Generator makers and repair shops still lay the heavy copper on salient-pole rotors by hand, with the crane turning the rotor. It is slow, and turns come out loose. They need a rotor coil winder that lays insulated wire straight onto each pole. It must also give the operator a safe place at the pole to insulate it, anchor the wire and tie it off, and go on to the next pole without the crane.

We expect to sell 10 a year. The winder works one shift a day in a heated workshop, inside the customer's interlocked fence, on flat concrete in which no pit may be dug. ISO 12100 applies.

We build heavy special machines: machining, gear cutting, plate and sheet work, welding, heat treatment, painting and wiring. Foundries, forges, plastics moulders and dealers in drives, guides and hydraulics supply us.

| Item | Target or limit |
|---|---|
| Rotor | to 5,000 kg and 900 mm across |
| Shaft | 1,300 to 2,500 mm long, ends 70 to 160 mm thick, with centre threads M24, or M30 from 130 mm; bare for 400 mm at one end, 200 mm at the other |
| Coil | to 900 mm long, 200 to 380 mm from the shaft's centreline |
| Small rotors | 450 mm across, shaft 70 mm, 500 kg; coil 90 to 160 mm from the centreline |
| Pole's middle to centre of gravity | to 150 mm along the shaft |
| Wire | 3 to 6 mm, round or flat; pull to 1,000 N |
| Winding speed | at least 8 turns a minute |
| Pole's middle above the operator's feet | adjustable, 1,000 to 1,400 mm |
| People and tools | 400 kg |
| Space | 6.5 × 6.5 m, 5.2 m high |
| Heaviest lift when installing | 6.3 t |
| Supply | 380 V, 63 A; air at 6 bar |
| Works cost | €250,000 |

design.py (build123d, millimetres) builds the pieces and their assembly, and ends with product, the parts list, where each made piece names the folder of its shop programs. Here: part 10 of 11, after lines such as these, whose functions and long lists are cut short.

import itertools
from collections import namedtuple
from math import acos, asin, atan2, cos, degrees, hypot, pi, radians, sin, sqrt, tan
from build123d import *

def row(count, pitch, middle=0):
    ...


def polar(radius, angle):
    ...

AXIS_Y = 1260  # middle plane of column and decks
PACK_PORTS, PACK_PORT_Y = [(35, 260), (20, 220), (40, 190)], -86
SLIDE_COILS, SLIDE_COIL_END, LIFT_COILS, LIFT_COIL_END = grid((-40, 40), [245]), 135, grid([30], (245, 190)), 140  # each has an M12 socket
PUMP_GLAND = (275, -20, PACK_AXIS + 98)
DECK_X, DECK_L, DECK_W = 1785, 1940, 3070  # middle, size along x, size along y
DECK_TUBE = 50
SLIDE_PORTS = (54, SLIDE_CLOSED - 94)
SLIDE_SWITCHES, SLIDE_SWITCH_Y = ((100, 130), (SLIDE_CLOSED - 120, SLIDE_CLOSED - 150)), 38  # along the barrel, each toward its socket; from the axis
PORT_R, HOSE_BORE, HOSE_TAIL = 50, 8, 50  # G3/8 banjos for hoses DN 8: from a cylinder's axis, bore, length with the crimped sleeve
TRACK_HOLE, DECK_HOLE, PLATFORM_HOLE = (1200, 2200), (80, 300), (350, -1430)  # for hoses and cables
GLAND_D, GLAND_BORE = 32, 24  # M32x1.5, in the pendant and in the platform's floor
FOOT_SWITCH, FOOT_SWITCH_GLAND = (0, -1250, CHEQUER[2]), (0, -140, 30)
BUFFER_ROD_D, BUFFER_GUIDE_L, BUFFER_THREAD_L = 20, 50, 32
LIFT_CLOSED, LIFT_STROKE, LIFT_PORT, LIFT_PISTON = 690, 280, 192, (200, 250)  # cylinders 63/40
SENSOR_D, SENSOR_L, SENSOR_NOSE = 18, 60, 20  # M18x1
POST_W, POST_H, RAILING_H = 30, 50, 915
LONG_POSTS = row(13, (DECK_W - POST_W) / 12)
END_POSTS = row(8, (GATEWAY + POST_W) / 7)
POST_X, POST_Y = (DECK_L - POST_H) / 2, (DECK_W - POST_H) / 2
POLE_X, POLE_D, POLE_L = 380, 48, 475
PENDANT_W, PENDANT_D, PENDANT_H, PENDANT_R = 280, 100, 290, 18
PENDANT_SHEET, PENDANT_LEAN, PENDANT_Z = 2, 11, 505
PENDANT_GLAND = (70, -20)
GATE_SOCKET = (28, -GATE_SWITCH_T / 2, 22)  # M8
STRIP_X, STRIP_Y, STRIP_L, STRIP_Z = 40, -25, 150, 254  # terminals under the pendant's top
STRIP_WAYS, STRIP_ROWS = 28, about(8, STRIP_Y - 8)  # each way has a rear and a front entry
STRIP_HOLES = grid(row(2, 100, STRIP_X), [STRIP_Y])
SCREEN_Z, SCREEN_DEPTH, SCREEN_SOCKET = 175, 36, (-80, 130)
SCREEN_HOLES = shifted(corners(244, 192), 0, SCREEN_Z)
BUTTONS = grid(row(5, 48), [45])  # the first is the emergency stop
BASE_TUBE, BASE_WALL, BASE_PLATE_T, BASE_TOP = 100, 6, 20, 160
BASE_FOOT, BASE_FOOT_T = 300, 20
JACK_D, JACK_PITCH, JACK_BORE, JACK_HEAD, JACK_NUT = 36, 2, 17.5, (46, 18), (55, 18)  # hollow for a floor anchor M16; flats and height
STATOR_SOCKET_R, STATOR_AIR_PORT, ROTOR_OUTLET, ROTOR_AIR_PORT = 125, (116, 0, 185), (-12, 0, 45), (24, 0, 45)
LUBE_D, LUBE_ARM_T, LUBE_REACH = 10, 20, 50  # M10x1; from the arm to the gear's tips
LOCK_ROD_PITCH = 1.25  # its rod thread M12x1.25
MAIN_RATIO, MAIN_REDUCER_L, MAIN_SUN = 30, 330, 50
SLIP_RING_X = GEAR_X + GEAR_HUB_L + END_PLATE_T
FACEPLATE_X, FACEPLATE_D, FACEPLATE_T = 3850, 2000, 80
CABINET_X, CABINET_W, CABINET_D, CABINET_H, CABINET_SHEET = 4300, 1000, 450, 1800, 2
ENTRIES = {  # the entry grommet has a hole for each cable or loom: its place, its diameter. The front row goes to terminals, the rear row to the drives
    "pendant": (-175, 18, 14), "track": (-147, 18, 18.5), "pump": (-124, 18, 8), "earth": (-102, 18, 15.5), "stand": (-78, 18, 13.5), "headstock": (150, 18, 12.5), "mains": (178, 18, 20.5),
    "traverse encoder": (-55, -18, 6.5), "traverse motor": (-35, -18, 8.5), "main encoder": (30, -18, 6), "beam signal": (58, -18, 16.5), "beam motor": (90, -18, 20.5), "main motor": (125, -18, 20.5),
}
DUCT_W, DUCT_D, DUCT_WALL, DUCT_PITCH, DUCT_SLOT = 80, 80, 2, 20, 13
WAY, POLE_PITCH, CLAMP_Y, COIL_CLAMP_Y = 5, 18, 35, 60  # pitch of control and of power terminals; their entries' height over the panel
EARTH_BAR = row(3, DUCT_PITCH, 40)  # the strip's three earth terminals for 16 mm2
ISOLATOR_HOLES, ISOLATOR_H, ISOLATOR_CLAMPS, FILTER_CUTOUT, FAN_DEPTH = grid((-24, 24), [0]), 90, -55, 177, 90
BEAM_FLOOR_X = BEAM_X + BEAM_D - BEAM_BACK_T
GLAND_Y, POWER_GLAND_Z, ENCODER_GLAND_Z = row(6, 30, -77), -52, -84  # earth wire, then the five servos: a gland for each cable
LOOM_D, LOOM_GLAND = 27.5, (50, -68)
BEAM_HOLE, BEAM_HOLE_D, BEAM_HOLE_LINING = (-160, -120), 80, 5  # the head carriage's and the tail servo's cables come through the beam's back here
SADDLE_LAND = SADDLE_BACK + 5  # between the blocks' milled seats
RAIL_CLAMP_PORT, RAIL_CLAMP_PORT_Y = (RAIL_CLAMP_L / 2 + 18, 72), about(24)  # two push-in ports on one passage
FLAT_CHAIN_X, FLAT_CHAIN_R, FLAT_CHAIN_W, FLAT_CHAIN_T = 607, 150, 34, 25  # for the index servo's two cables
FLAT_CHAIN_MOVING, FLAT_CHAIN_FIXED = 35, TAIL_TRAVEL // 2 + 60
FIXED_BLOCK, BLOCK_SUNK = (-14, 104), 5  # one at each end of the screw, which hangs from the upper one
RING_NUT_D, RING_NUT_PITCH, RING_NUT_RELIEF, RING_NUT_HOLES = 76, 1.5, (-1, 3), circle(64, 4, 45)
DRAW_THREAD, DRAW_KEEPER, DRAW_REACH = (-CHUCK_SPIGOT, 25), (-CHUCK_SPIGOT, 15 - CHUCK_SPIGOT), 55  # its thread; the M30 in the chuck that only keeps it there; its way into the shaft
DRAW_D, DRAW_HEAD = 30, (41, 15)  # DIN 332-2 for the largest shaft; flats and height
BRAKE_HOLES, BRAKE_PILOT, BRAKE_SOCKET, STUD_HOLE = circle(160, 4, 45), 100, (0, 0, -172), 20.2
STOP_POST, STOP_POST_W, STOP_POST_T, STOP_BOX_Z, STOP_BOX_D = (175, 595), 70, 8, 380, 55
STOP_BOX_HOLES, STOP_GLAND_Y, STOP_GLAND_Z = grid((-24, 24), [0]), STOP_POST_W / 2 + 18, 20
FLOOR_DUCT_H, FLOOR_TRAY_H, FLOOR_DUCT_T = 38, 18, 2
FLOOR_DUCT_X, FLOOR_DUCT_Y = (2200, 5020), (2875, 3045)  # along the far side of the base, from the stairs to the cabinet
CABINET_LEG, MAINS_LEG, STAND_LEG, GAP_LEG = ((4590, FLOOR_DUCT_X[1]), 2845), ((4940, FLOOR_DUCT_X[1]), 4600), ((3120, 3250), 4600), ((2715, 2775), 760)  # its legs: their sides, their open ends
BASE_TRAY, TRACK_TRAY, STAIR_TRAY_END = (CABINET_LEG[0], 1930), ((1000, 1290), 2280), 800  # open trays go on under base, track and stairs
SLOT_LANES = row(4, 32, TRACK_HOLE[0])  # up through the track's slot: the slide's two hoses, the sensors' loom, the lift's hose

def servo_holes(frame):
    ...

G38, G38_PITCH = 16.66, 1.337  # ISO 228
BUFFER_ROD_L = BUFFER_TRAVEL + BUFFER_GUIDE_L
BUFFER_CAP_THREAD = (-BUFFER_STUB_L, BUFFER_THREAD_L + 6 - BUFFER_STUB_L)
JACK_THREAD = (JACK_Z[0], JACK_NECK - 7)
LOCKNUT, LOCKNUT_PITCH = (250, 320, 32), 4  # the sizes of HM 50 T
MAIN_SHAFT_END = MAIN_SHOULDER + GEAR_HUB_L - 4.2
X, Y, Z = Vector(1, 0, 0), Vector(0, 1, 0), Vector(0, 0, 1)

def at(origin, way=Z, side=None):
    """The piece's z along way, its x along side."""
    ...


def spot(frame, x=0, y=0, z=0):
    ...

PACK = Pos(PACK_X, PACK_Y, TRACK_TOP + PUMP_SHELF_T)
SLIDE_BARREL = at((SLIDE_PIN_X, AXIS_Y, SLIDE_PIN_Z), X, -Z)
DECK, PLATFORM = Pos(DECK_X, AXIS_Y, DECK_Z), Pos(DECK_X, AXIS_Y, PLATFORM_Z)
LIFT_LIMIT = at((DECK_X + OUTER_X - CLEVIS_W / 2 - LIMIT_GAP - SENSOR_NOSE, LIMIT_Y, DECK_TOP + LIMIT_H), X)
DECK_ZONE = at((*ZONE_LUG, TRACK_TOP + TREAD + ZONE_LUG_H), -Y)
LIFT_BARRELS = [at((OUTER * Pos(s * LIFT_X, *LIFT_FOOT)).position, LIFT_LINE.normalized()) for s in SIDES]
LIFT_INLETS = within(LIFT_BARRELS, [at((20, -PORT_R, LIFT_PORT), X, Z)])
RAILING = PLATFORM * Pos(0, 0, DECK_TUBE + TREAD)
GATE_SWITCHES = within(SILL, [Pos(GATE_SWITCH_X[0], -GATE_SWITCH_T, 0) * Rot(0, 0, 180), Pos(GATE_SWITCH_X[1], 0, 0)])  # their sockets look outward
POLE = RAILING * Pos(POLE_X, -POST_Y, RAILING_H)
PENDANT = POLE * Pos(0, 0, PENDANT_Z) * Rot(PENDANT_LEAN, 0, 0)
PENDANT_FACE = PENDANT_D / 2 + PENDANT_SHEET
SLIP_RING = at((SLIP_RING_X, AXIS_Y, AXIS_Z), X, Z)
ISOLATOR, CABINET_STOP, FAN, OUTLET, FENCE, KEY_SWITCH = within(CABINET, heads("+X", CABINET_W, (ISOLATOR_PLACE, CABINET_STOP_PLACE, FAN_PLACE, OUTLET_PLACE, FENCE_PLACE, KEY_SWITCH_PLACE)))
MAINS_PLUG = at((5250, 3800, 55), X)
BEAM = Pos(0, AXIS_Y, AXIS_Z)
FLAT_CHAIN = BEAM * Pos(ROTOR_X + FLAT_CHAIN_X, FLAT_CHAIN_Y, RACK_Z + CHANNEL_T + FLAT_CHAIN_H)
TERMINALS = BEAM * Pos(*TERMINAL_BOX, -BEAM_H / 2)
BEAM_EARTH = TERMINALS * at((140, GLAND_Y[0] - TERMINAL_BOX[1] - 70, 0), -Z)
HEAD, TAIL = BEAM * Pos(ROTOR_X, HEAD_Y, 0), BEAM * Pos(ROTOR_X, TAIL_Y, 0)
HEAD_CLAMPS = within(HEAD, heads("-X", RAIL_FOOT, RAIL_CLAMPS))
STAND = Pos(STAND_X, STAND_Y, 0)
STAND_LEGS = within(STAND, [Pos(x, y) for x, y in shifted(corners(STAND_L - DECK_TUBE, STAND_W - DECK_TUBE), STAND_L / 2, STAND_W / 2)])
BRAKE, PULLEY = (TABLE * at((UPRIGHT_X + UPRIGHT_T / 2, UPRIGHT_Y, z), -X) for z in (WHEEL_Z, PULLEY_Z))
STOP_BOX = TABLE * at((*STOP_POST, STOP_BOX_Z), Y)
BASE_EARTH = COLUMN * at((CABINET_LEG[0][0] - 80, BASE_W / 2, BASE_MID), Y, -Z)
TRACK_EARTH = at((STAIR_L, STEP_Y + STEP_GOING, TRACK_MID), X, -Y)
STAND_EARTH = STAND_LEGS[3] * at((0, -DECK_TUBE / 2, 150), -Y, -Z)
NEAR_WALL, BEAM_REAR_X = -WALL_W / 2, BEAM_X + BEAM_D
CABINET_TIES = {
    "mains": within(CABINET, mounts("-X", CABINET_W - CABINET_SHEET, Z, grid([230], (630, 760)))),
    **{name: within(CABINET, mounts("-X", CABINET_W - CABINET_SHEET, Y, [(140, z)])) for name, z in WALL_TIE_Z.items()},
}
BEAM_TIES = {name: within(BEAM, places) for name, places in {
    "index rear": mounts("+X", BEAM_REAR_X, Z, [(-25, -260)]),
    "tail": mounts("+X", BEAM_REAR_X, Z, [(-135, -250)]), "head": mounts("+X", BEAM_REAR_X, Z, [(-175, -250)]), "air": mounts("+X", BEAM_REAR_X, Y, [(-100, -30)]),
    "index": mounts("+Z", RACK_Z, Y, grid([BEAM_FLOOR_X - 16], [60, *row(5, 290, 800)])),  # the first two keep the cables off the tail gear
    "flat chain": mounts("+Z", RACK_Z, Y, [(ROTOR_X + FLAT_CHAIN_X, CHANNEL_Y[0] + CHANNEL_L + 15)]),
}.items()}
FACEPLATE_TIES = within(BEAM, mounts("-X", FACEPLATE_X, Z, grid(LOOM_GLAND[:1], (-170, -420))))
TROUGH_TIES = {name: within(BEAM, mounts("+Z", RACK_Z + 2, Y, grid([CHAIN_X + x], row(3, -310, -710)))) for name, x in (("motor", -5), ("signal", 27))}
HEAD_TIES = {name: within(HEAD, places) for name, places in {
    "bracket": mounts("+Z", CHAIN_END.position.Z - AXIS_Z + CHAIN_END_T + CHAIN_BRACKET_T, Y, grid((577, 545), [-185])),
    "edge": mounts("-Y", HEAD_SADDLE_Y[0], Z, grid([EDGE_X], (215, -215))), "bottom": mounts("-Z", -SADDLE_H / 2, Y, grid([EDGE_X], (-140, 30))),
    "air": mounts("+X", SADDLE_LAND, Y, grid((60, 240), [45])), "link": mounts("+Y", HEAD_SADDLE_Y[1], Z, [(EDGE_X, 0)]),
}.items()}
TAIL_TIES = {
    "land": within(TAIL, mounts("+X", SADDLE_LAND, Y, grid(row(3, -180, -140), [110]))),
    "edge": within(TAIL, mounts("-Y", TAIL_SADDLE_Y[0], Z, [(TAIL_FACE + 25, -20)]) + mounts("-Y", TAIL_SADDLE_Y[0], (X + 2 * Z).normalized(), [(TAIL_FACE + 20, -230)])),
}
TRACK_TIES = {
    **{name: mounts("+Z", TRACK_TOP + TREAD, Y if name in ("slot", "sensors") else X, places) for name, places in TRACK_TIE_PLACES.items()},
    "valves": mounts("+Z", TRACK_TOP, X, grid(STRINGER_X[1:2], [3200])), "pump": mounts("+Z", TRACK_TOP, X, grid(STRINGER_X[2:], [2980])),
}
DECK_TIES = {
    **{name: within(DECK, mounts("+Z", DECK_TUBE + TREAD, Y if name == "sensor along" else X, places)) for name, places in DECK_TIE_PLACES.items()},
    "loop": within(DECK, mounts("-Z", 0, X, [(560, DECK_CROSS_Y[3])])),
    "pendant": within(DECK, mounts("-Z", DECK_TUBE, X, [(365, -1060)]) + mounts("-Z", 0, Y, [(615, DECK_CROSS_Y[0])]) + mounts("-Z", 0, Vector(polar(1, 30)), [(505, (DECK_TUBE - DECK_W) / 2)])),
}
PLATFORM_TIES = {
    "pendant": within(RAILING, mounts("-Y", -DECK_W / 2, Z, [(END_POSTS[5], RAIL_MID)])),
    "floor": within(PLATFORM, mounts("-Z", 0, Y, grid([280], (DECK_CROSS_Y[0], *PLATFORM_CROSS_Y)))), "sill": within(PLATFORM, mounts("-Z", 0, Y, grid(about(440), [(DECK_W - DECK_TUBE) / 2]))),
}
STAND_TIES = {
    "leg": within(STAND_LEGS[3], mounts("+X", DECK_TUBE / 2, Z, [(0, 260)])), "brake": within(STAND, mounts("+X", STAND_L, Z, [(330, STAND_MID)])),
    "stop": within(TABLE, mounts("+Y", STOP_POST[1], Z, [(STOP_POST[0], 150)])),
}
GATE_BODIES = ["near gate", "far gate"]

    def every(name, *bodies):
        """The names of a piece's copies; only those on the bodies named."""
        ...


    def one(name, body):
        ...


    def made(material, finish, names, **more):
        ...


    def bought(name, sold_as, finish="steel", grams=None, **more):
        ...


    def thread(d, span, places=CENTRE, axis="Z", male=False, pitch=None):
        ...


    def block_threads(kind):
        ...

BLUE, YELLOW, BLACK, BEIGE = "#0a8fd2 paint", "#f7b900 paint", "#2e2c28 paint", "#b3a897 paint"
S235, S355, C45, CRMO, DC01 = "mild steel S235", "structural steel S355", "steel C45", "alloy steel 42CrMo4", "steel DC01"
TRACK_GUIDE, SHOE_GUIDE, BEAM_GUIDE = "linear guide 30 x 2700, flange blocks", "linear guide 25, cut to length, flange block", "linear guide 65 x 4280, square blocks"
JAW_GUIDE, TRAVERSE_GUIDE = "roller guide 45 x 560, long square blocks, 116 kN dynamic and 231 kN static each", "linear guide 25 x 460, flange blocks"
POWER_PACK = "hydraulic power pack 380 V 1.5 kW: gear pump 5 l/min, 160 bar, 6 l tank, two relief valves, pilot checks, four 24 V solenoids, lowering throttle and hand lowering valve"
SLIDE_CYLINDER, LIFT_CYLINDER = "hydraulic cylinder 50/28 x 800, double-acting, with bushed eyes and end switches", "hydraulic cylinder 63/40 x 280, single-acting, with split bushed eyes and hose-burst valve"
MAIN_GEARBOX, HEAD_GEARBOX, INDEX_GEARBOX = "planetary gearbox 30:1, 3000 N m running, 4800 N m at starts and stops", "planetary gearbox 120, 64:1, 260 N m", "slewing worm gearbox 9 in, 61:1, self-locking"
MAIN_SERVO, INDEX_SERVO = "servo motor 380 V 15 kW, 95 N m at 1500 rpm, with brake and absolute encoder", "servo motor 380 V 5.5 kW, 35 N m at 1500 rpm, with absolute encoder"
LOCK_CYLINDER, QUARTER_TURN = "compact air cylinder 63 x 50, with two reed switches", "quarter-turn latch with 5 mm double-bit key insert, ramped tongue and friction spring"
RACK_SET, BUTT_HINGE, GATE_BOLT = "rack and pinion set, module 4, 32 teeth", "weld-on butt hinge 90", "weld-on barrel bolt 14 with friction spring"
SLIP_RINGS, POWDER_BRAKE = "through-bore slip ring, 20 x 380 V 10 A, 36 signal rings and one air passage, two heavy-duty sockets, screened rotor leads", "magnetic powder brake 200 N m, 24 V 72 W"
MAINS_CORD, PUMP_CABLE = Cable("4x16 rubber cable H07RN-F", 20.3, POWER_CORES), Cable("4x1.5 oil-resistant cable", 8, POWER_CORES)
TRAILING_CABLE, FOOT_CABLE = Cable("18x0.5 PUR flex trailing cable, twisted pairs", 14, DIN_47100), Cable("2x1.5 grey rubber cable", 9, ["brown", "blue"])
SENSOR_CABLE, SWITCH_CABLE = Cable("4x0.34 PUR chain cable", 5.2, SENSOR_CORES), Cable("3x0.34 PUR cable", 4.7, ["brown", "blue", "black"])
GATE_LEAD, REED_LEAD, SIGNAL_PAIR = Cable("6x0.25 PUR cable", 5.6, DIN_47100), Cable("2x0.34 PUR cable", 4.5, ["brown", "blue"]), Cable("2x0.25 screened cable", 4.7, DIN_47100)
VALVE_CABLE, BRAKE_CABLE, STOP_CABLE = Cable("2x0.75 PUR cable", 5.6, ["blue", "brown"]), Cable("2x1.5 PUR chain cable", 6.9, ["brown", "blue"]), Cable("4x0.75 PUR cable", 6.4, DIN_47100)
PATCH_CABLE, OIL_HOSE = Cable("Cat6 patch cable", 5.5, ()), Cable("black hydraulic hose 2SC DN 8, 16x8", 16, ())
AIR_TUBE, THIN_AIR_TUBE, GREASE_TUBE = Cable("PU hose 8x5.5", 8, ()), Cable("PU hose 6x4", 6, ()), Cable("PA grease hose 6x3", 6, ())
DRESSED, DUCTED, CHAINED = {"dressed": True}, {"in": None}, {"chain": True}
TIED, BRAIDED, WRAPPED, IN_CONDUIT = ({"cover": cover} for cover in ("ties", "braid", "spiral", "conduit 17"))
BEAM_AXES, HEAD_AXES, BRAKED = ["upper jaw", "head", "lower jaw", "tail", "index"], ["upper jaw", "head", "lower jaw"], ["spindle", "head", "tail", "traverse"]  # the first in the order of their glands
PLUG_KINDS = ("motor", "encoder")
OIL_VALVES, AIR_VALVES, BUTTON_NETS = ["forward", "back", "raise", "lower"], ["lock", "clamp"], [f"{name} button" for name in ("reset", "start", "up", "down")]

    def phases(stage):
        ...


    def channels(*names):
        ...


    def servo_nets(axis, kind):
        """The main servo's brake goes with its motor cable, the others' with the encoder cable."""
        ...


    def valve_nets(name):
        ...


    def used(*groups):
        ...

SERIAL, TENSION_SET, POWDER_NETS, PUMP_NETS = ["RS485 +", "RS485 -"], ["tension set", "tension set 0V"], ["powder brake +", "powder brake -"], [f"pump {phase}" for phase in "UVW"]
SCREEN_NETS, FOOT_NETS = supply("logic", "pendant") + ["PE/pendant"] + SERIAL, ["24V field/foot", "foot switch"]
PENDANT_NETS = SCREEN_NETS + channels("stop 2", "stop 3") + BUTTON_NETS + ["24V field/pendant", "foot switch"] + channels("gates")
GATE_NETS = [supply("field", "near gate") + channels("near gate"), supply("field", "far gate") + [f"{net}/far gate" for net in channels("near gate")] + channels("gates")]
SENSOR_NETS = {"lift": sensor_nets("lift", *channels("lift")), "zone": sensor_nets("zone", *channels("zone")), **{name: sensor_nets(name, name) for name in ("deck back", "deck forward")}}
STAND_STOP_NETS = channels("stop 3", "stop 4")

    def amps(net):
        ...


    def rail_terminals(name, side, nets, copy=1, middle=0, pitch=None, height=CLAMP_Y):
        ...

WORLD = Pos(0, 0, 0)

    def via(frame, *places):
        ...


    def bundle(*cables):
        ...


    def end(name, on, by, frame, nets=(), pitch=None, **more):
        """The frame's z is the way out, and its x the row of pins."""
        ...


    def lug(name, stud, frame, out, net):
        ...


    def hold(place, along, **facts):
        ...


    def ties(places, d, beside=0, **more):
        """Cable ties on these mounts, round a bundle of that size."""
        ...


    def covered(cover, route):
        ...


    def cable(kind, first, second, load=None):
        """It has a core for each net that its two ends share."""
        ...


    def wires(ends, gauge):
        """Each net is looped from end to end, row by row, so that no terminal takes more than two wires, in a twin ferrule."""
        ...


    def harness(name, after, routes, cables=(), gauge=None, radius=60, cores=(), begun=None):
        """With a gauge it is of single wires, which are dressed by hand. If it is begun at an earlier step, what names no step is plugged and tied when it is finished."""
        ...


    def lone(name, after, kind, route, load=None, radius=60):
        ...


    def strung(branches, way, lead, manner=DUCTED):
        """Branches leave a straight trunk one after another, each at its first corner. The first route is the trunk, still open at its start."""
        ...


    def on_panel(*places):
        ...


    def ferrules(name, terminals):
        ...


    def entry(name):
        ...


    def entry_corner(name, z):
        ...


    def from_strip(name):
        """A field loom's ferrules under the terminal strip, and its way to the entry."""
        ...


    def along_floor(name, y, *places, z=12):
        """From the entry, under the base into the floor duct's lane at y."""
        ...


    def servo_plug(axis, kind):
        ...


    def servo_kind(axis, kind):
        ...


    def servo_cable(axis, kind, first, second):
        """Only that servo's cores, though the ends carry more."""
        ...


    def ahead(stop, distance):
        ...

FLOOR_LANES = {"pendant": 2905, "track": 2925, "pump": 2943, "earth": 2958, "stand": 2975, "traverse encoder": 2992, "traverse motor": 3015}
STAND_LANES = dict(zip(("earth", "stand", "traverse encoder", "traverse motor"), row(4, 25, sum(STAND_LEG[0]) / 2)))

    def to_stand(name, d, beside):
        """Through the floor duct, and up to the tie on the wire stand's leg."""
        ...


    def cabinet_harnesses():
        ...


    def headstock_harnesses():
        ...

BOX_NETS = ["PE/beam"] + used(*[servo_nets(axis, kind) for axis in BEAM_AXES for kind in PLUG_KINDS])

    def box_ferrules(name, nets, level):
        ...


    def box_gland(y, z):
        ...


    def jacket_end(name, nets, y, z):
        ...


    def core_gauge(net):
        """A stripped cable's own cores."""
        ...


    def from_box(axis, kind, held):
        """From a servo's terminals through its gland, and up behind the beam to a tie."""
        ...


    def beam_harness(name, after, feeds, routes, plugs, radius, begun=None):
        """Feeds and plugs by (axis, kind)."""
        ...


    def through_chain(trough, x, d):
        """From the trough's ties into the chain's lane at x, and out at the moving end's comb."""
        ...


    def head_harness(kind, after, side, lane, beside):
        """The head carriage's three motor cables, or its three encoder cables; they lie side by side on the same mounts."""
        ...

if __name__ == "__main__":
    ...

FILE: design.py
    def beam_harnesses():
        after = one("Panel screw", "beam")

        # The slip ring's rotor leads come through the hollow spindle in one braid, with the rail clamps' air tube
        nets, loom_y = BOX_NETS[1:], AXIS_Y + LOOM_GLAND[0]
        rotor, jacket = end("slip ring", "Slip ring rotor-1", "lead", SLIP_RING * at(ROTOR_OUTLET, -Z), nets, after=LOOM_LAID), jacket_end("jackets", nets, *LOOM_GLAND)
        air, clamp = end("air outlet", "Slip ring rotor-1", "fitting", SLIP_RING * at(ROTOR_AIR_PORT, -Z), after=LOOM_LAID), end("upper clamp", "Rail clamp-2", "fitting", HEAD_CLAMPS[1] * at((RAIL_CLAMP_PORT[0], RAIL_CLAMP_PORT_Y[1], RAIL_CLAMP_PORT[1]), X))
        join, part = hold(spot(BEAM, SLIP_RING_X - 120, 0, -10), X), hold(spot(BEAM, FACEPLATE_X + 90, 10, 10), X)
        rear, gland = ties(FACEPLATE_TIES, LOOM_D, after=LOOM_LAID), box_gland(*LOOM_GLAND)
        groups = [box_ferrules(f"{axis} {kind} ways", servo_nets(axis, kind), 0) for axis in BEAM_AXES for kind in PLUG_KINDS]
        front, level = TERMINALS.position.X - 34, groups[0].place.Z
        trunk, *routes = strung([[Vector(front, stop.place.Y, level), DRESSED, stop] for stop in groups], -Y, 10, DRESSED)
        (held,), trough, land = ties(BEAM_TIES["air"], THIN_AIR_TUBE.d), ties(TROUGH_TIES["signal"], THIN_AIR_TUBE.d, 8, after=TROUGH_TIED)[::-1], ties(HEAD_TIES["air"], THIN_AIR_TUBE.d)
        chain, gap, hole = through_chain(trough, 34, THIN_AIR_TUBE.d), held.place, BEAM * Pos(0, *BEAM_HOLE)
        routes += [
            [rotor, join], [air, join], covered(BRAIDED, [join, part, Vector(rear[0].place.X, loom_y - 25, part.place.Z), *rear, Vector(rear[0].place.X, loom_y, gland.place.Z), gland]),
            [gland, jacket, DRESSED, Vector(front, loom_y, gland.place.Z), Vector(front, loom_y, level), *trunk],
            [part, Vector(gap.X + 20, AXIS_Y - 15, gap.Z + 20), held, Vector(gap.X, hole.position.Y - 15, gap.Z), *via(hole, (gap.X, -15, 20), (trough[0].place.X, -20, 15)), *chain,
             Vector(chain[-1].place.X, land[0].place.Y - 105, chain[-1].place.Z), Vector(land[0].place.X, land[0].place.Y - 105, land[0].place.Z), *land, Vector(clamp.place.X, clamp.place.Y + 50, land[0].place.Z), ahead(clamp, 50), clamp],
        ]
        cables = [servo_cable(axis, kind, rotor, jacket) for axis in BEAM_AXES for kind in PLUG_KINDS] + [cable(THIN_AIR_TUBE, air, clamp)]
        yield harness("Spindle loom", after, routes, cables, radius=75, cores=wires([jacket, *groups], core_gauge), begun=LOOM_LAID)
        a, b = (end(f"clamp {i}", f"Rail clamp-{i}", "fitting", HEAD_CLAMPS[i - 1] * at((RAIL_CLAMP_PORT[0], RAIL_CLAMP_PORT_Y[0], RAIL_CLAMP_PORT[1]), X)) for i in (2, 1))
        yield lone("Clamp link", after, THIN_AIR_TUBE, [a, ahead(a, 45), ahead(a, 45) - 50 * X - 40 * Z, *ties(HEAD_TIES["link"], THIN_AIR_TUBE.d), ahead(b, 45) - 50 * X + 40 * Z, ahead(b, 45), b], radius=30)

        yield head_harness("motor", after, 1, 8, 8)
        yield head_harness("encoder", after, -1, 23, -5)

        for kind, side, z in (("motor", -1, -12), ("encoder", 1, 14)):
            (rear,), plug = ties(BEAM_TIES["tail"], servo_kind("tail", kind).d, 6 * side), servo_plug("tail", kind)
            route = [rear, *via(hole, (rear.place.X, 17 + 5 * side, z), (plug.place.X + 12 + 22 * (side + 1), 17 + 5 * side, z - 6)), ahead(plug, 58), plug]
            yield beam_harness(f"Tail {kind} cable", after, {("tail", kind): from_box("tail", kind, rear)}, [route], {("tail", kind): plug}, 55)

        # The index servo's two cables: along the lower rib, through the flat chain and round the tail saddle
        d = bundle(*[servo_kind("index", kind) for kind in PLUG_KINDS])
        (rear,), rib, (fixed,) = (ties(BEAM_TIES[name], d, beside, after=BEAM_BARE) for name, beside in (("index rear", 0), ("index", 7), ("flat chain", 0)))
        land, edge = (ties(places, d, after=every("Tail tie")[-1]) for places in TAIL_TIES.values())
        plugs = {("index", kind): servo_plug("index", kind) for kind in PLUG_KINDS}
        comb, corner, bend = hold(spot(FLAT_CHAIN, 0, FLAT_CHAIN_MOVING + 53, FLAT_CHAIN_R - FLAT_CHAIN_T / 2 + d / 2), Y, tie="Flat chain end-1"), rib[0].place, FLAT_CHAIN.position.Y - FLAT_CHAIN_R
        routes = [
            [rear, {"slack": 20}, *via(BEAM, (BEAM_REAR_X + 25, -25, -25), (BEAM_FLOOR_X - 45, -20, -25)), Vector(corner.X - 10, AXIS_Y - 15, corner.Z), *rib, *[Vector(stop.place.X, fixed.place.Y + 115, corner.Z) for stop in (rib[-1], fixed)], fixed,
             CHAINED, {"radius": FLAT_CHAIN_R}, *[Vector(stop.place.X, bend, stop.place.Z) for stop in (fixed, comb)], comb,
             ahead(comb, 50), *via(TAIL, (FLAT_CHAIN_X + 30, 170, 70), (SADDLE_LAND + 12, 170, 85)), *land, Vector(land[0].place.X, edge[0].place.Y - 20, land[0].place.Z), ahead(edge[0], 55), *edge],
            *[[edge[1], ahead(edge[1], -160), ahead(plug, 72), plug] for plug in plugs.values()],
        ]
        yield beam_harness("Index cables", after, {key: from_box(*key, rear) for key in plugs}, routes, plugs, 62, BEAM_BARE)

        way, gland, stud = box_ferrules("earth way", BOX_NETS[:1], 1), box_gland(GLAND_Y[0], POWER_GLAND_Z), lug("beam", one("Earth stud", "beam"), BEAM_EARTH, Y, BOX_NETS[0])
        back = ahead(way, 25)
        yield harness("Beam earth", after, [[way, back, Vector(back.X, back.Y, gland.place.Z - 15), gland, Vector(stud.place.X, gland.place.Y, gland.place.Z), stud]], gauge=lambda net: ("6 mm2 green-yellow", 0))

    def pendant_harnesses():
        ways = row(STRIP_WAYS, WAY, STRIP_X)

        def pendant_ferrules(name, nets, first, front):
            return end(name, "Pendant terminals-1", "ferrule", PENDANT * at((ways[first] + WAY * (len(nets) - 1) / 2, STRIP_ROWS[front], STRIP_Z), -Z), nets, WAY)

        # Inside: from the terminals' front entries to the screen and the buttons
        own, height = PENDANT_NETS[:-3], PENDANT_FACE - 55
        source = pendant_ferrules("terminals", own, 0, 1)
        screen = end("screen", "Touch screen-1", "pluggable 3.81 5", PENDANT * at((SCREEN_SOCKET[0], PENDANT_FACE - SCREEN_DEPTH, SCREEN_SOCKET[1]), -Y), SCREEN_NETS)
        contacts = [end(copy, copy, "screw", PENDANT * at((x, PENDANT_FACE - 40, z), -Y), nets, WAY) for copy, (x, z), nets in
                    zip(every("Stop button", "platform") + every("Push button"), BUTTONS, [channels("stop 2", "stop 3")] + [["24V field/pendant", net] for net in BUTTON_NETS])]
        fork, (across, low), side = hold(spot(PENDANT, ways[0] + 30, height, SCREEN_SOCKET[1] + 40), PENDANT.z_axis.direction), (BUTTONS[-1][0] + 25, BUTTONS[0][1] + 35), -PENDANT.x_axis.direction
        trunk, *routes = strung([[*via(PENDANT, (x, height, low), (x, height - 6, z)), stop] for (x, z), stop in zip(BUTTONS, contacts)], side, 10, DRESSED)
        routes += [[source, fork], [fork, *via(PENDANT, (ways[0] + 30, height - 12, SCREEN_SOCKET[1])), ahead(screen, 22), screen], [fork, *via(PENDANT, (ways[0] + 30, height, low + 35), (across, height, low + 35), (across, height, low)), *trunk]]
        yield harness("Pendant wires", "@pendant", routes, gauge=lambda net: ("0.5 mm2 " + ("green-yellow" if net.startswith("PE") else "blue"), amps(net)))

        # The trailing cable rolls in a loop under the sliding deck, and hangs in a bight between the deck's edge and the top rail. The foot switch and the gate switches are wired from the pendant
        start, rear = from_strip("pendant"), pendant_ferrules("rear entries", PENDANT_NETS, 0, 0)
        front = pendant_ferrules("front entries", ["foot switch", *channels("gates")] + [net for net in used(*GATE_NETS, FOOT_NETS[:1]) if not net.startswith("gates")], len(own), 1)
        gland, floor_gland = hold(spot(PENDANT, *PENDANT_GLAND, -15), PENDANT.z_axis.direction, by="Gland-2"), hold(spot(RAILING, *PLATFORM_HOLE, 15), Z, by="Gland-1")
        pole = hold(spot(POLE, *polar((POLE_D + GLAND_BORE) / 2, -60), 250), Z, tie="Pole-1")
        (rail,), track, (deck, cross, edge) = (ties(group["pendant"], TRAILING_CABLE.d) for group in (PLATFORM_TIES, TRACK_TIES, DECK_TIES))
        under, sill = ties(PLATFORM_TIES["floor"], GLAND_BORE), ties(PLATFORM_TIES["sill"], GATE_LEAD.d)
        post = [hold(spot(RAILING, END_POSTS[5], POST_H / 2 - POST_Y + bundle(FOOT_CABLE, SENSOR_CABLE, GATE_LEAD) / 2, z), Z, tie=every("Railing post")[2 * len(LONG_POSTS) + 5]) for z in (800, 500, 200)]
        pedal = end("foot switch", "Foot switch-1", "lead", RAILING * Pos(*FOOT_SWITCH) * at(FOOT_SWITCH_GLAND, -Y), FOOT_NETS)
        gates = [end(body, copy, "M8 8", switch * at(GATE_SOCKET, X), nets, keyed="by its length") for body, copy, switch, nets in zip(GATE_BODIES, every("Gate switch"), GATE_SWITCHES, GATE_NETS)]
        gap, split = sum(GAP_LEG[0]) / 2 - 10, hold(spot(PLATFORM, 200, DECK_W / 2 - 260, -25), Y)
        hanging = via(WORLD, (2100, -360, 233), (1960, -400, 7), (1715, -370, 7), (1800, -320, 490), (2010, -305, 950), (2065, -305, 1700))
        routes = [
            [*start, *along_floor("pendant", FLOOR_LANES["pendant"], (gap, FLOOR_LANES["pendant"]), (gap, GAP_LEG[1] - 60)), Vector(gap + 10, track[0].place.Y, track[0].place.Z), *track,
             {"radius": 135}, *[Vector(track[-1].place.X - 190, stop.place.Y, stop.place.Z) for stop in (track[-1], deck)], deck, Vector(cross.place.X, deck.place.Y, cross.place.Z + 10), cross,
             ahead(edge, 127), edge, {"radius": 160}, *hanging, rail, pole],
            covered(BRAIDED, [pole, gland]), [gland, rear], [gland, front], [pole, *via(POLE, (42, 0, 170), (20, 55, 70), (-10, 55, -30)), *post],
            [post[-1], *via(RAILING * Pos(*FOOT_SWITCH), (345, -222, 80), (300, -190, 8), (-20, -215, 8), (-75, -290, 15), (-95, -410, -55), (-85, -500, -90), (-5, -510, -65), (5, -440, -3), (15, -330, 14)), pedal],
            [post[-1], *via(RAILING, (*PLATFORM_HOLE, 90)), *covered(IN_CONDUIT, [floor_gland, *via(PLATFORM, (*PLATFORM_HOLE, -25)), *under, split])],
            *[[split, held, ahead(held, 45), Vector(held.place.X, held.place.Y + 45, gate.place.Z), Vector(held.place.X - 90 * gate.way.X, gate.place.Y, gate.place.Z), gate] for held, gate in zip(sill, gates)],
        ]
        cables = [cable(TRAILING_CABLE, start[0], rear), cable(FOOT_CABLE, front, pedal), cable(SENSOR_CABLE, front, gates[0]), cable(GATE_LEAD, front, gates[1])]
        yield harness("Pendant cables", WIRED_LAST, routes, cables, radius=80)

    def track_harnesses():
        def pack_port(i):
            return end("power pack", "Valve block-1", "fitting", PACK * at((PACK_PORTS[i][0] + HOSE_TAIL, PACK_PORT_Y, PACK_PORTS[i][1]), X))

        def under_track(lane, d):
            """Under the far rail and up through the track's slot."""
            x, (held,) = SLOT_LANES[lane], ties(TRACK_TIES["slot"][lane:lane + 1], d, after=TRACK_LAID)
            return [*via(WORLD, (x, 2790, 10.5), (x, TRACK_HOLE[1] + 200, 10.5), (x, TRACK_HOLE[1] - 80, held.place.Z)), held]

        slide_ways = [[(475, 2925, 366), (665, 2930, 286), (865, 2930, 167), (1120, 2900, 30)], [(460, 2914, 308), (620, 2925, 190), (800, 2945, 110), (1160, 2930, 30)]]
        slide_loops = [[(900, 1760, 180), (710, 1525, 200), (640, 1260, 205)], [(1184, 1750, 115), (1260, 1560, 145), (1450, 1260, 205)]]
        for i, port in enumerate(SLIDE_PORTS):
            barrel = end("slide cylinder", "Slide barrel-1", "fitting", SLIDE_BARREL * at((-PORT_R, 0, port - HOSE_TAIL), -Z))
            yield lone(f"Slide hose {i + 1}", TRACK_LAID, OIL_HOSE, [pack_port(i), *via(WORLD, *slide_ways[i]), *under_track(i, OIL_HOSE.d), *via(WORLD, *slide_loops[i]), barrel], radius=140)
        a, b = (end(f"lift cylinder {i}", f"Lift barrel-{i}", "fitting", barrel * at((0, -PORT_R, LIFT_PORT - HOSE_TAIL), -Z)) for i, barrel in enumerate(LIFT_BARRELS, 1))
        yield lone("Lift link hose", "@scissor", OIL_HOSE, [a, WRAPPED, {"slack": 70}, ahead(a, 140), ahead(b, 140), b], radius=140)  # it swings with the two barrels: tied to their shaft, it would be twisted

        start = from_strip("pump")
        motor = end("pump motor", "Pump motor-1", "lead", PACK * at(PUMP_GLAND, X), start[0].nets)
        over = ties(TRACK_TIES["pump"], PUMP_CABLE.d)[::-1]
        yield lone("Pump cable", WIRED_LAST, PUMP_CABLE, [*start, *along_floor("pump", FLOOR_LANES["pump"], (FLOOR_DUCT_X[0] - 30, FLOOR_LANES["pump"])), *over,
                                                        *via(WORLD, (950, 2990, 100), (780, 2980, 130), (660, 2980, 291)), motor], 3.5)

        # Oil valves and sensors. The lift's hose and its sensor's cable share a wrapped loop that rolls under the sliding deck
        start = from_strip("track")
        lane, (valves,) = FLOOR_LANES["track"], ties(TRACK_TIES["valves"], bundle(*4 * [VALVE_CABLE]), after=TRACK_LAID)
        part = hold((FLOOR_DUCT_X[0] + 60, lane, 12), X)
        seats = [at((SLIDE_COIL_END + 10, *place), X) for place in SLIDE_COILS] + [at((x, LIFT_COIL_END + 10, z), Y) for x, z in LIFT_COILS]
        coils = [end(f"{name} valve", "Valve block-1", "M12 4", PACK * seat, valve_nets(name), keyed="marked") for name, seat in zip(OIL_VALVES, seats)]
        sensors = {name: end(f"{name} sensor", copy, "M12 4", frame * at((0, 0, SENSOR_NOSE - SENSOR_L - 12), -Z), SENSOR_NETS[name]) for name, copy, frame in (("lift", "Lift sensor-1", LIFT_LIMIT), ("zone", "Lift sensor-2", DECK_ZONE))}
        sensors |= {name: end(name, "Slide barrel-1", "M8 4", SLIDE_BARREL * at((0, SLIDE_SWITCH_Y, mouth), Z if mouth > back else -Z), SENSOR_NETS[name], keyed="marked")
                    for name, (back, mouth) in zip(("deck back", "deck forward"), SLIDE_SWITCHES)}
        pair, slot, floor = bundle(OIL_HOSE, SENSOR_CABLE), under_track(2, bundle(SENSOR_CABLE, SENSOR_CABLE, SWITCH_CABLE, SWITCH_CABLE)), ties(TRACK_TIES["sensors"], SENSOR_CABLE.d, after=TRACK_LAID)
        loop, (deck,), (hose,) = ties(TRACK_TIES["loop"], pair, after=TRACK_LAID), ties(DECK_TIES["loop"], pair), ties(DECK_TIES["hose"], OIL_HOSE.d)
        along, across = (ties(DECK_TIES[name], SENSOR_CABLE.d) for name in ("sensor along", "sensor across"))
        pack, inlet, hole = pack_port(2), end("lift cylinder", "Hose end-1", "fitting", LIFT_INLETS[0] * Pos(0, 0, HOSE_TAIL)), DECK * Pos(*DECK_HOLE, DECK_TUBE)
        apex, rise = deck.place.X + 190, hold(hole.position, (Z - X).normalized())
        routes = [
            [start[0], TIED, *start[1:], *along_floor("track", lane), part],
            [part, DUCTED, *via(WORLD, (2100, lane + 90, 10), (STAIR_TRAY_END + 150, lane + 90, 10), (STAIR_TRAY_END + 90, lane + 120, 60)), ahead(valves, 90), valves], *[[valves, ahead(valves, -70), *via(PACK, (290, 150, 260)), ahead(coil, 90), coil] for coil in coils[:2]],
            *[[valves, ahead(valves, -70), *via(PACK, (150, 235, coil.place.Z - PACK.position.Z - 30)), ahead(coil, 35), coil] for coil in coils[2:]],
            [part, DUCTED, Vector(SLOT_LANES[2], lane, 10.5), *slot, *floor, sensors["zone"]],
            [floor[0], ahead(floor[0], -100), ahead(sensors["deck back"], 90), sensors["deck back"]],
            [floor[0], ahead(floor[0], -160), *ties(TRACK_TIES["slide switch"], SWITCH_CABLE.d, after=TRACK_LAID), sensors["deck forward"]],
            [slot[-1], Vector(SLOT_LANES[2], loop[0].place.Y, loop[0].place.Z), loop[0]],
            [pack, {"radius": 140}, *via(WORLD, (470, 2914, 278), (620, 2925, 130), (800, 2965, 95), (1230, 2970, 30)), *under_track(3, OIL_HOSE.d), {"radius": 140}, Vector(SLOT_LANES[3], loop[0].place.Y + 20, loop[0].place.Z + 10), loop[0]],
            covered(WRAPPED, [*loop, {"radius": 145}, Vector(apex, loop[1].place.Y, loop[1].place.Z), Vector(apex, deck.place.Y, deck.place.Z), deck, {"radius": 120}, *via(hole, (300, 390, -72), (260, 0, -80), (80, 0, -80)), rise]),
            [rise, {"radius": 90}, *via(hole, (-60, 0, 60)), hose, {"radius": 140}, *via(WORLD, (1400, 1500, 340), (1330, 1600, 640), (1330, 1862, 700)), inlet],
            [rise, *via(hole, (-50, 10, 50)), Vector(along[0].place.X, hole.position.Y + 80, along[0].place.Z + 20), *along, Vector(along[0].place.X, across[0].place.Y, across[0].place.Z), *across, sensors["lift"]],
        ]
        cables = [cable(VALVE_CABLE, start[0], coil) for coil in coils] + [cable(SWITCH_CABLE if "deck" in name else SENSOR_CABLE, start[0], stop) for name, stop in sensors.items()] + [cable(OIL_HOSE, pack, inlet)]
        yield harness("Track loom", WIRED_LAST, routes, cables, begun=TRACK_LAID)

    def floor_harnesses():
        # The wire stand's stop button, and the powder brake on its traverse
        start, d = from_strip("stand"), ENTRIES["stand"][2]
        (*floor, leg), (arch,), (post,) = to_stand("stand", d, 8), ties(STAND_TIES["brake"], BRAKE_CABLE.d), ties(STAND_TIES["stop"], STOP_CABLE.d)
        brake = end("powder brake", "Brake case-1", "M12 power 4", BRAKE * at(BRAKE_SOCKET, -Z), [POWDER_NETS[0], None, POWDER_NETS[1]])
        button = end("stop button", "Stop button-3", "screw", STOP_BOX * at((0, 11, STOP_GLAND_Z), Y), STAND_STOP_NETS, 3)
        routes = [
            [*start, *floor, leg],
            [leg, arch, {"radius": 130}, ahead(arch, 130), *via(STAND, (720, 290, 700), (720, 220, 900)), brake],
            [leg, *via(STAND_LEGS[3], (42, 20, 350), (-10, 42, 480)), post, hold(spot(STOP_BOX, 0, STOP_GLAND_Y - 8, STOP_GLAND_Z), Z, by="Stop box-1"), button],
        ]
        yield harness("Stand loom", WIRED_LAST, routes, [cable(BRAKE_CABLE, start[0], brake), cable(STOP_CABLE, start[0], button)])

        # Protective earth of base, wire stand and track. The beam is earthed through the slip ring, and each carriage by its servos' earth cores; none by bearings or guides
        studs = [lug(name, copy, frame, frame.x_axis.direction, f"PE/{name}") for name, copy, frame in zip(("base", "track", "stand"), every("Earth stud", "frame")[1:], (BASE_EARTH, TRACK_EARTH, STAND_EARTH))]
        bar = ferrules("earth bar", rail_terminals("Terminal strip", -1, [stud.nets[0] for stud in studs], middle=EARTH_BAR[1], pitch=DUCT_PITCH))
        (base, track, stand), lane, drop = studs, FLOOR_LANES["earth"], entry_corner("earth", 12)
        near, far = hold(drop + 100 * Y, Y), hold((STAND_LANES["earth"] + 60, lane, drop.Z), X)
        routes = [
            [bar, *on_panel((EARTH_BAR[1], CLAMP_Y, 190)), entry_corner("earth", BASE_TOP + 120), entry("earth"), drop, near],
            [near, drop + 150 * Y + 16 * Z, Vector(base.place.X, drop.Y + 200, 28), Vector(base.place.X, base.place.Y, 28), base], [near, DUCTED, Vector(drop.X, lane, drop.Z), far],
            [far, DUCTED, Vector(FLOOR_DUCT_X[0] - 50, lane, drop.Z), Vector(track.place.X, lane + 60, track.place.Z), track],
            [far, DUCTED, *via(WORLD, (STAND_LANES["earth"], lane, drop.Z), (STAND_LANES["earth"], STAND_LEG[1] + 60, drop.Z)), ahead(stand, 90), stand],
        ]
        yield harness("Frame earths", WIRED_LAST, routes, gauge=lambda net: ("16 mm2 green-yellow", 0), radius=40)

        nets = phases("mains") + ["PE"]
        isolator, wall = end("isolator", "Isolator-1", "ferrule", ISOLATOR * at((0, -ISOLATOR_H / 2, ISOLATOR_CLAMPS), -Y), nets, POLE_PITCH), ties(CABINET_TIES["mains"], MAINS_CORD.d)[::-1]
        plug, drop = end("mains plug", "Mains plug-1", "lead", MAINS_PLUG * Rot(180, 0, 0), nets), entry_corner("mains", FLOOR_DUCT_T + MAINS_CORD.d / 2)
        turn_y, back = MAINS_LEG[1] + 150, ahead(plug, 110)
        floor = via(WORLD, (drop.X, turn_y, drop.Z), (back.X, turn_y, drop.Z), (back.X, back.Y + 250, drop.Z))
        yield lone("Mains cord", WIRED_LAST, MAINS_CORD, [isolator, *wall, entry("mains"), DUCTED, drop, *floor, back, plug], 40, 120)

    # Steps of the order: the spindle's loom is tied before the beam goes on, the trough's cables before it goes in, the beam's before its rails, and the track's before the deck
    LOOM_LAID, TROUGH_TIED, BEAM_BARE, TRACK_LAID, WIRED_LAST = every("Faceplate screw")[-1], every("Trough tie")[-1], every("Beam bolt")[-1], every("Keeper screw")[0], "@offset seat"
    HARNESSES = [*cabinet_harnesses(), *headstock_harnesses(), *beam_harnesses(), *pendant_harnesses(), *track_harnesses(), *floor_harnesses()]

    product = {
        "name": "Vertical generator rotor coil winder",
        "yearly": 10,
        "pieces": {
            **made(S235, BLUE, "Track foot, Track side, Track end, Track cross, Ram pad, Track tread, Rail pad, Stair side, Stair end, Stair cross, Tall leg, Middle leg, Low leg, Step bearer, "
                   "Top tread, Step tread, Apron, Pump shelf, Riser sole, Riser, Deck side, Deck end, Deck spine, Deck cross, Deck tread, Platform tread, Foot pad, Shoe pad, Gate stop, "
                   "Near track tread, Far track tread, Near deck tread, Near platform tread, Upper shoe pad, Buffer bar, Sensor lug, Anchor foot, Deck ram pad"),
            **made(S235, YELLOW, "Top newel, Upper baluster, Lower baluster, Bottom newel, Handrail, Railing post, Long top rail, End top rail, Return rail, Rail sleeve, Gate stile, Gate rail, Gate bar"),
            **made(S355, BLACK, "Scissor arm, Outer scissor arm, Inner doubler, Outer doubler, Lift lug, Buffer plate, Buffer post"),
            **made(C45, "blackened steel", "Ram bracket, Foot block, Shoe plate, Clevis, Inner tie rod, Outer tie rod, Centre washer, Pole foot, Pendant socket, Stop pad, "
                   "Seal ring, Gap ring, End plate, Pinion washer, Wheel washer, Middle spacer, Rear spacer, Levelling shoe"),
            **made(C45, "zinc steel", "Ram pin, Pivot pin, Centre pin, Keeper, Roller pin, Pulley stud, Pulley collar, Pulley spacer, Tension wheel"),
            **made(C45, "zinc steel", "Buffer rod", threads=thread(16, (BUFFER_ROD_L + BUFFER_THREAD_L, BUFFER_ROD_L), male=True)),
            **made("PA6 cast", "#d9d6cc plastic", "Buffer cap", threads=thread(16, BUFFER_CAP_THREAD)),
            **made("PA6 cast", "#d9d6cc plastic", "Guide pulley"),
            **made("spring steel", "blackened steel", "Buffer spring"),
            **made("bronze CuSn12", "bronze", "Centre bush, End bush, Thrust washer, Jaw liner, Offset liner"),
            **made(CRMO, "blackened steel", "Upper lift shaft, Lower lift shaft"),
            **made(CRMO, "steel", "Spindle, Main gear, Main pinion, Tail gear, Tail pinion"),
            **made(CRMO, "steel", "Lock pin", threads=thread(12, (12, 40), pitch=LOCK_ROD_PITCH)),
            **made(CRMO, "blackened steel", "Draw bolt", threads=thread(DRAW_D, DRAW_THREAD[::-1], male=True)),
            **made(C45, "blackened steel", "Chuck", threads=thread(30, DRAW_KEEPER)),
            **made(C45, "blackened steel", "Collet, Offset seat"),
            **made(S355, BLACK, "Chock"), **made(S355, BLUE, "Chock abutment"),
            **made(C45, "blackened steel", "Ring nut", threads=thread(RING_NUT_D, (0, FIXED_BLOCK[0]), male=True, pitch=RING_NUT_PITCH)),
            **made(C45, "blackened steel", "Fixed block", threads=thread(RING_NUT_D, (FIXED_BLOCK[0], 0), pitch=RING_NUT_PITCH)),
            **made(C45, YELLOW, "Support roller"),
            **made("stainless steel 304", "stainless steel", "Pole"),
            **made(DC01, BEIGE, "Pendant shell, Pendant front, Pendant back, Cabinet shell, Cabinet roof, Cabinet front, Cabinet door"),
            **made(S235, BEIGE, "Pendant rim, Cabinet floor, Hinge post, Panel stand"),
            **made(S235, "zinc steel", "Mounting panel"),
            **made(S235, BLUE, "Base foot", threads=thread(JACK_D, (0, -BASE_FOOT_T), pitch=JACK_PITCH)),
            **made(C45, "blackened steel", "Jack screw", threads=thread(JACK_D, JACK_THREAD, male=True, pitch=JACK_PITCH)),
            **made(S235, BLUE, "Base side, Base end, Base cross, Base stringer, Base plate, Cradle foot, Cradle back, Cradle rib, Cradle shelf, Cradle side, Cradle shoulder, Cradle front, Horn cap, "
                   "Middle cover, Side cover, Headstock floor, Front wall, Rear wall, Hatch frame, Headstock side, Headstock roof, Lifting bar, Hatch cover, Torque arm, Faceplate cover, Chain bracket, "
                   "Bearing web, Cable tray, Cable arm, Lubricator arm"),
            **made(S355, BLUE, "Front boss, Rear boss, Lock sleeve, Beam back, Beam wall, Beam end, Beam rib, Long beam seat, Short beam seat, Rack bar, Tail motor plate, Tail stop, Head saddle, Stop dog, Reducer cup, Jaw stop, Jaw bracket, Jaw arm, "
                   "Servo bracket, Tail saddle, Tail nut bracket, Pedestal plate, Outer web, Inner web, Pedestal face"),
            **made(S355, "#34343e paint", "Faceplate"),
            **made(DC01, BLACK, "Chain trough"),
            **made(DC01, BLUE, "Gear guard"),
            **made(S235, BLUE, "Stand foot, Stand leg, Stand side, Stand end, Stand table, Traverse stop, Traverse slide, Traverse nut bracket, Upright, Inlet post, Felt plate, Stop post"),
            **made(DC01, BLUE, "Wire guard, Screw cover"),
            **made("spring steel", "blackened steel", "Pad spring"),
            **bought("Felt pad", "hard wool felt pad 60 x 40 x 20", "#d8d2c0 plastic", 20, material="felt"),
            **bought("Wheel lining", "polyurethane lagging strip 36 x 4, 90 Shore A", "black rubber", 190, material="rubber PU"),
            **bought("Stop box", "enclosure 70 x 70 x 55 for one 22 button, IP65, with cable gland", "#e8c21a plastic", 110,
                     threads=thread(4, (0, 12), STOP_BOX_HOLES) + thread(22, (STOP_BOX_D, STOP_BOX_D - 14), pitch=1)),
            **bought("Track rail", TRACK_GUIDE), **bought("Track block", TRACK_GUIDE, threads=block_threads("flange 30")),
            **bought("Shoe rail", SHOE_GUIDE), **bought("Upper shoe rail", SHOE_GUIDE), **bought("Shoe block", SHOE_GUIDE, threads=block_threads("flange 25")),
            **bought("Beam rail", BEAM_GUIDE), **bought("Beam block", BEAM_GUIDE, threads=block_threads("square 65")),
            **bought("Jaw rail", JAW_GUIDE), **bought("Jaw block", JAW_GUIDE, threads=block_threads("long 45")),
            **bought("Traverse rail", TRAVERSE_GUIDE), **bought("Traverse block", TRAVERSE_GUIDE, threads=block_threads("flange 25")),
            **bought("Oil tank", POWER_PACK, "black paint", 4500), **bought("Pump motor", POWER_PACK, "light grey paint", 16000),
            **bought("Valve block", POWER_PACK, "aluminium", 9000),
            **bought("Anchor bolt", "wedge anchor M12 with nut and washer", "zinc steel"), **bought("Base anchor", "wedge anchor M16 with nut and washer", "zinc steel"),
            **bought("Hose end", "hose end G3/8 for DN 8, with bonded seal", "zinc steel", threads=thread(G38, (0, -10), male=True, pitch=G38_PITCH)),
            **bought("Bleed plug", "plug G3/8, with bonded seal", "zinc steel", threads=thread(G38, (0, -10), male=True, pitch=G38_PITCH)),
            **bought("Flush nipple", "grease nipple DIN 3405 A M6", "blackened steel", threads=thread(6, (0, -6), male=True)),
            **bought("Slot edging", "NBR edging for 3 mm plate, as a ring", "black rubber", material="rubber NBR"),
            **bought("Tie mount", "weld-on steel cable tie bridge 30 x 26 x 12", BLUE, material=S235),
            **bought("Floor duct", "galvanised walk-over floor trunking, 38 high, with tees, open trays, brackets, edge guards and screwed covers, cut to length", "zinc steel", material=DC01),
            **bought("Beam grommet", "NBR open grommet 80 x 30", "black rubber", material="rubber NBR"),
            **bought("Deck grommet", "NBR grommet 100 for 3 mm plate", "black rubber", material="rubber NBR"),
            **bought("Entry grommet", "split NBR cable entry 400 x 80, thirteen ways, with strain relief", "grey rubber", material="rubber NBR"),
            **bought("Door seal", "self-adhesive hollow NBR foam door seal 16 x 32", "black rubber", 400, material="rubber NBR"),
            **bought("Earth stud", "weld-on earth stud M6 with two nuts, left bare of paint", "zinc steel", material=S235),
            **bought("Fence socket", "panel socket 22, M12, 8 pins, 24 V", "black plastic", 30, threads=thread(22, (0, -14), male=True, pitch=1)),
            **bought("Gate switch", "inductive safety switch 40 x 26 x 14, 4 mm, two channels with series inputs, 24 V, M8 socket", "#e8c21a plastic", 45),
            **bought("Lift sensor", "inductive safety sensor M18x1, 5 mm, 24 V, two monitored outputs, PL d, M12 socket", "nickel", 60, threads=thread(SENSOR_D, (SENSOR_NOSE, SENSOR_NOSE - SENSOR_L), male=True, pitch=1)),
            **bought("Sensor nut", "locknut M18x1", "nickel", 8, threads=thread(SENSOR_D, (0, 4), pitch=1)),
            **made(S235, BLUE, "Zone lug, Zone flag"),
            **bought("Bolt barrel", GATE_BOLT, YELLOW, material=S235), **bought("Gate bolt", GATE_BOLT, "zinc steel", material=S235), **bought("Bolt keeper", "weld-on keeper for a bolt 14", YELLOW, material=S235),
            **bought("Wire eyelet", "flanged alumina eyelet 12 x 22", "#e9dcd2 plastic", 14),
            **bought("Slide barrel", SLIDE_CYLINDER, "black paint", 11000), **bought("Slide rod", SLIDE_CYLINDER, "chrome", 5200),
            **bought("Lift barrel", LIFT_CYLINDER, "black paint", 12400, threads=thread(G38, (20, 8), [(-PORT_R, LIFT_PORT)], "X", pitch=G38_PITCH)), **bought("Lift rod", LIFT_CYLINDER, "blackened steel", 6700),
            **bought("Hinge fixed", BUTT_HINGE, material=S235), **bought("Hinge leaf", BUTT_HINGE, material=S235),
            **bought("Touch screen", "touch screen 10 in, 24 V 12 W", "black plastic", 1100, threads=thread(4, (0, 7.5), SCREEN_HOLES, "Y")),
            **bought("Stop button", "emergency stop button 22, 2 NC, 24 V", "#d02a1e plastic", 60, threads=thread(22, (0, -14), male=True, pitch=1)),
            **bought("Push button", "push button 22, 1 NO, 24 V", "#2f9e55 plastic", 40, threads=thread(22, (0, -14), male=True, pitch=1)),
            **bought("Key switch", "key switch 22, spring return, 1 NO and 1 NC, 24 V", "chrome", 70, threads=thread(22, (0, -14), male=True, pitch=1)),
            **bought("Button nut", "ring nut M22x1", "black plastic", 3, threads=thread(22, (0, 6), pitch=1)),
            **bought("Gland", "cable gland M32x1.5", "nickel", 75, threads=thread(GLAND_D, (0, -10), male=True, pitch=1.5)),
            **bought("Gland nut", "gland locknut M32x1.5", "nickel", 18, threads=thread(GLAND_D, (0, 5), pitch=1.5)),
            **bought("Pendant terminals", "push-in terminal block, 28 ways, with bridges, 24 V 6 A", "grey plastic", 140, threads=thread(4, (PENDANT_H - PENDANT_SHEET, PENDANT_H - 10), STRIP_HOLES)),
            **bought("Foot switch", "hooded foot switch, 24 V, 1 NO and 1 NC", "#f5a01a paint", 1300),
            **bought("Main drive", "servo drive 380 V 15 kW, with safe torque off", "dark grey plastic", 14000),
            **bought("Index drive", "servo drive 380 V 5.5 kW, with safe torque off", "dark grey plastic", 5000),
            **bought("Small drive", "servo drive 380 V 2 kW, with safe torque off", "dark grey plastic", 2000),
            **bought("DIN rail", "mounting rail TH 35 x 7.5, 660 long", "zinc steel"),
            **bought("Cross duct", "slotted wiring duct 80 x 80 with cover and push-in rivets, 680 long", "grey plastic", 800),
            **bought("Upright duct", "slotted wiring duct 80 x 80 with cover and push-in rivets, 880 long", "grey plastic", 1000),
            **bought("Braking resistor", "aluminium-housed braking resistor 32 ohm, 1000 W, with thermal cut-out", "aluminium", 1400),
            **bought("Controller", "motion controller, 8 axes, 32 inputs and outputs, 24 V 20 W", "dark grey plastic", 900),
            **bought("Safety relay", "configurable safety relay with output modules, 24 V, 28 inputs, eight safe outputs of 2 A and eight of 0.5 A", "#e8c21a plastic", 550),
            **bought("Tension amplifier", "current amplifier for a powder brake, 24 V 4 A", "light grey plastic", 220),
            **bought("Power supply", "power supply 380 V to 24 V 20 A, with an electronic fuse on each output", "aluminium", 1400),
            **bought("Isolator", "main isolator switch, 3 poles and earth terminal, 380 V 80 A", "light grey plastic", 420, threads=thread(4, (-CABINET_SHEET, -16), ISOLATOR_HOLES)),
            **bought("Isolator handle", "padlockable rotary handle 66", "#d02a1e plastic", 60),
            **bought("Filter fan", "filter fan 204, 24 V 12 W, 105 m3/h", "light grey plastic", 800), **bought("Outlet filter", "outlet filter 204", "light grey plastic", 400),
            **bought("Latch housing", QUARTER_TURN, "chrome", 40, threads=thread(22, (0, -18), male=True, pitch=1)),
            **bought("Latch knob", QUARTER_TURN, "black paint", 60), **bought("Latch tongue", QUARTER_TURN, "zinc steel"),
            **bought("Main breaker", "circuit breaker, 3 poles, 380 V 63 A, twin terminals", "light grey plastic", 380), **bought("Breaker", "circuit breaker, 3 poles, 380 V 16 A, twin terminals", "light grey plastic", 340),
            **bought("Contactor", "contactor, 3 poles, 380 V 65 A, twin terminals, mirror contact, coil 24 V", "dark grey plastic", 900),
            **bought("Pump starter", "motor starter with short-circuit and overload trips, 380 V 4 A, coil 24 V", "dark grey plastic", 750),
            **bought("Terminal strip", "terminal blocks with earth terminals, bridges for 24 V and 0 V, screen clamps and end clamps, 480 long", "grey plastic", 1300),
            **bought("Mains plug", "three-phase mains plug IEC 60309, 380 V 63 A, 5 pins", "#c0281e plastic", 750),
            **bought("Wire reel", "empty plywood wire reel 500", "pine", 4000, material="plywood", prop=True),
            **bought("Air unit", "air filter, regulator and oiler G1/4 with shut-off sleeve, 10 bar", "#e4e4e0 plastic", 900),
            **bought("Front bearing cup", "tapered roller bearing 32060 X", grams=21000), **bought("Front bearing cone", "tapered roller bearing 32060 X", grams=36000),
            **bought("Rear bearing cup", "tapered roller bearing 32052 X", grams=14000), **bought("Rear bearing cone", "tapered roller bearing 32052 X", grams=24000),
            **bought("Nose seal", "split self-retaining radial shaft seal 340x380x20, NBR", "black rubber", 700), **bought("Inner seal", "radial shaft seal 280x320x20, NBR", "black rubber", 560),
            **bought("Grease nipple", "grease nipple DIN 71412 M8", "zinc steel", threads=thread(8, (0, -6), male=True)),
            **bought("Grease union", "compression union M8 for grease tube 6", "brass", threads=thread(8, (0, -5.5), male=True)),
            **made(S235, BLUE, "Roof cover"),
            **bought("Lubricator", "single-point lubricator 120 cm3, M10x1, with open-gear grease", "#e8c21a plastic", 260, threads=thread(LUBE_D, (0, -9), male=True, pitch=1)),
            **bought("Grease brush", "grease brush 100 x 30, M10x1", "black plastic", 90, threads=thread(LUBE_D, (0, -9), male=True, pitch=1)),
            **bought("Wall grommet", "split NBR twin cable grommet 80, with strain relief", "grey rubber", material="rubber NBR"),
            **bought("Lock cylinder", LOCK_CYLINDER, "aluminium", 750), **bought("Lock rod", LOCK_CYLINDER, "chrome", 330, threads=thread(12, (34, 12), male=True, pitch=LOCK_ROD_PITCH)),
            **bought("Air valve", "solenoid valve 5/2, G1/8, 24 V 3 W", "aluminium", 210),
            **bought("Spindle locknut", "bearing locknut 250x4 with locking pins", threads=thread(LOCKNUT[0], (0, LOCKNUT[2]), pitch=LOCKNUT_PITCH)),
            **bought("Gear key", "parallel key DIN 6885 AB 50x28x110"),
            **bought("Slip ring rotor", SLIP_RINGS, "aluminium", 6000), **bought("Slip ring stator", SLIP_RINGS, "aluminium", 7000),
            **bought("Main reducer", MAIN_GEARBOX, "grey paint", 115000, threads=thread(12, (-MAIN_REDUCER_L, 30 - MAIN_REDUCER_L), servo_holes(220))),
            **bought("Main output", MAIN_GEARBOX, grams=45000, threads=thread(20, (MAIN_SHAFT_END, MAIN_SHAFT_END - 42))),
            **bought("Main input", MAIN_GEARBOX, grams=4500),
            **bought("Main servo case", MAIN_SERVO, "black paint", 68000), **bought("Main servo shaft", MAIN_SERVO, grams=22000),
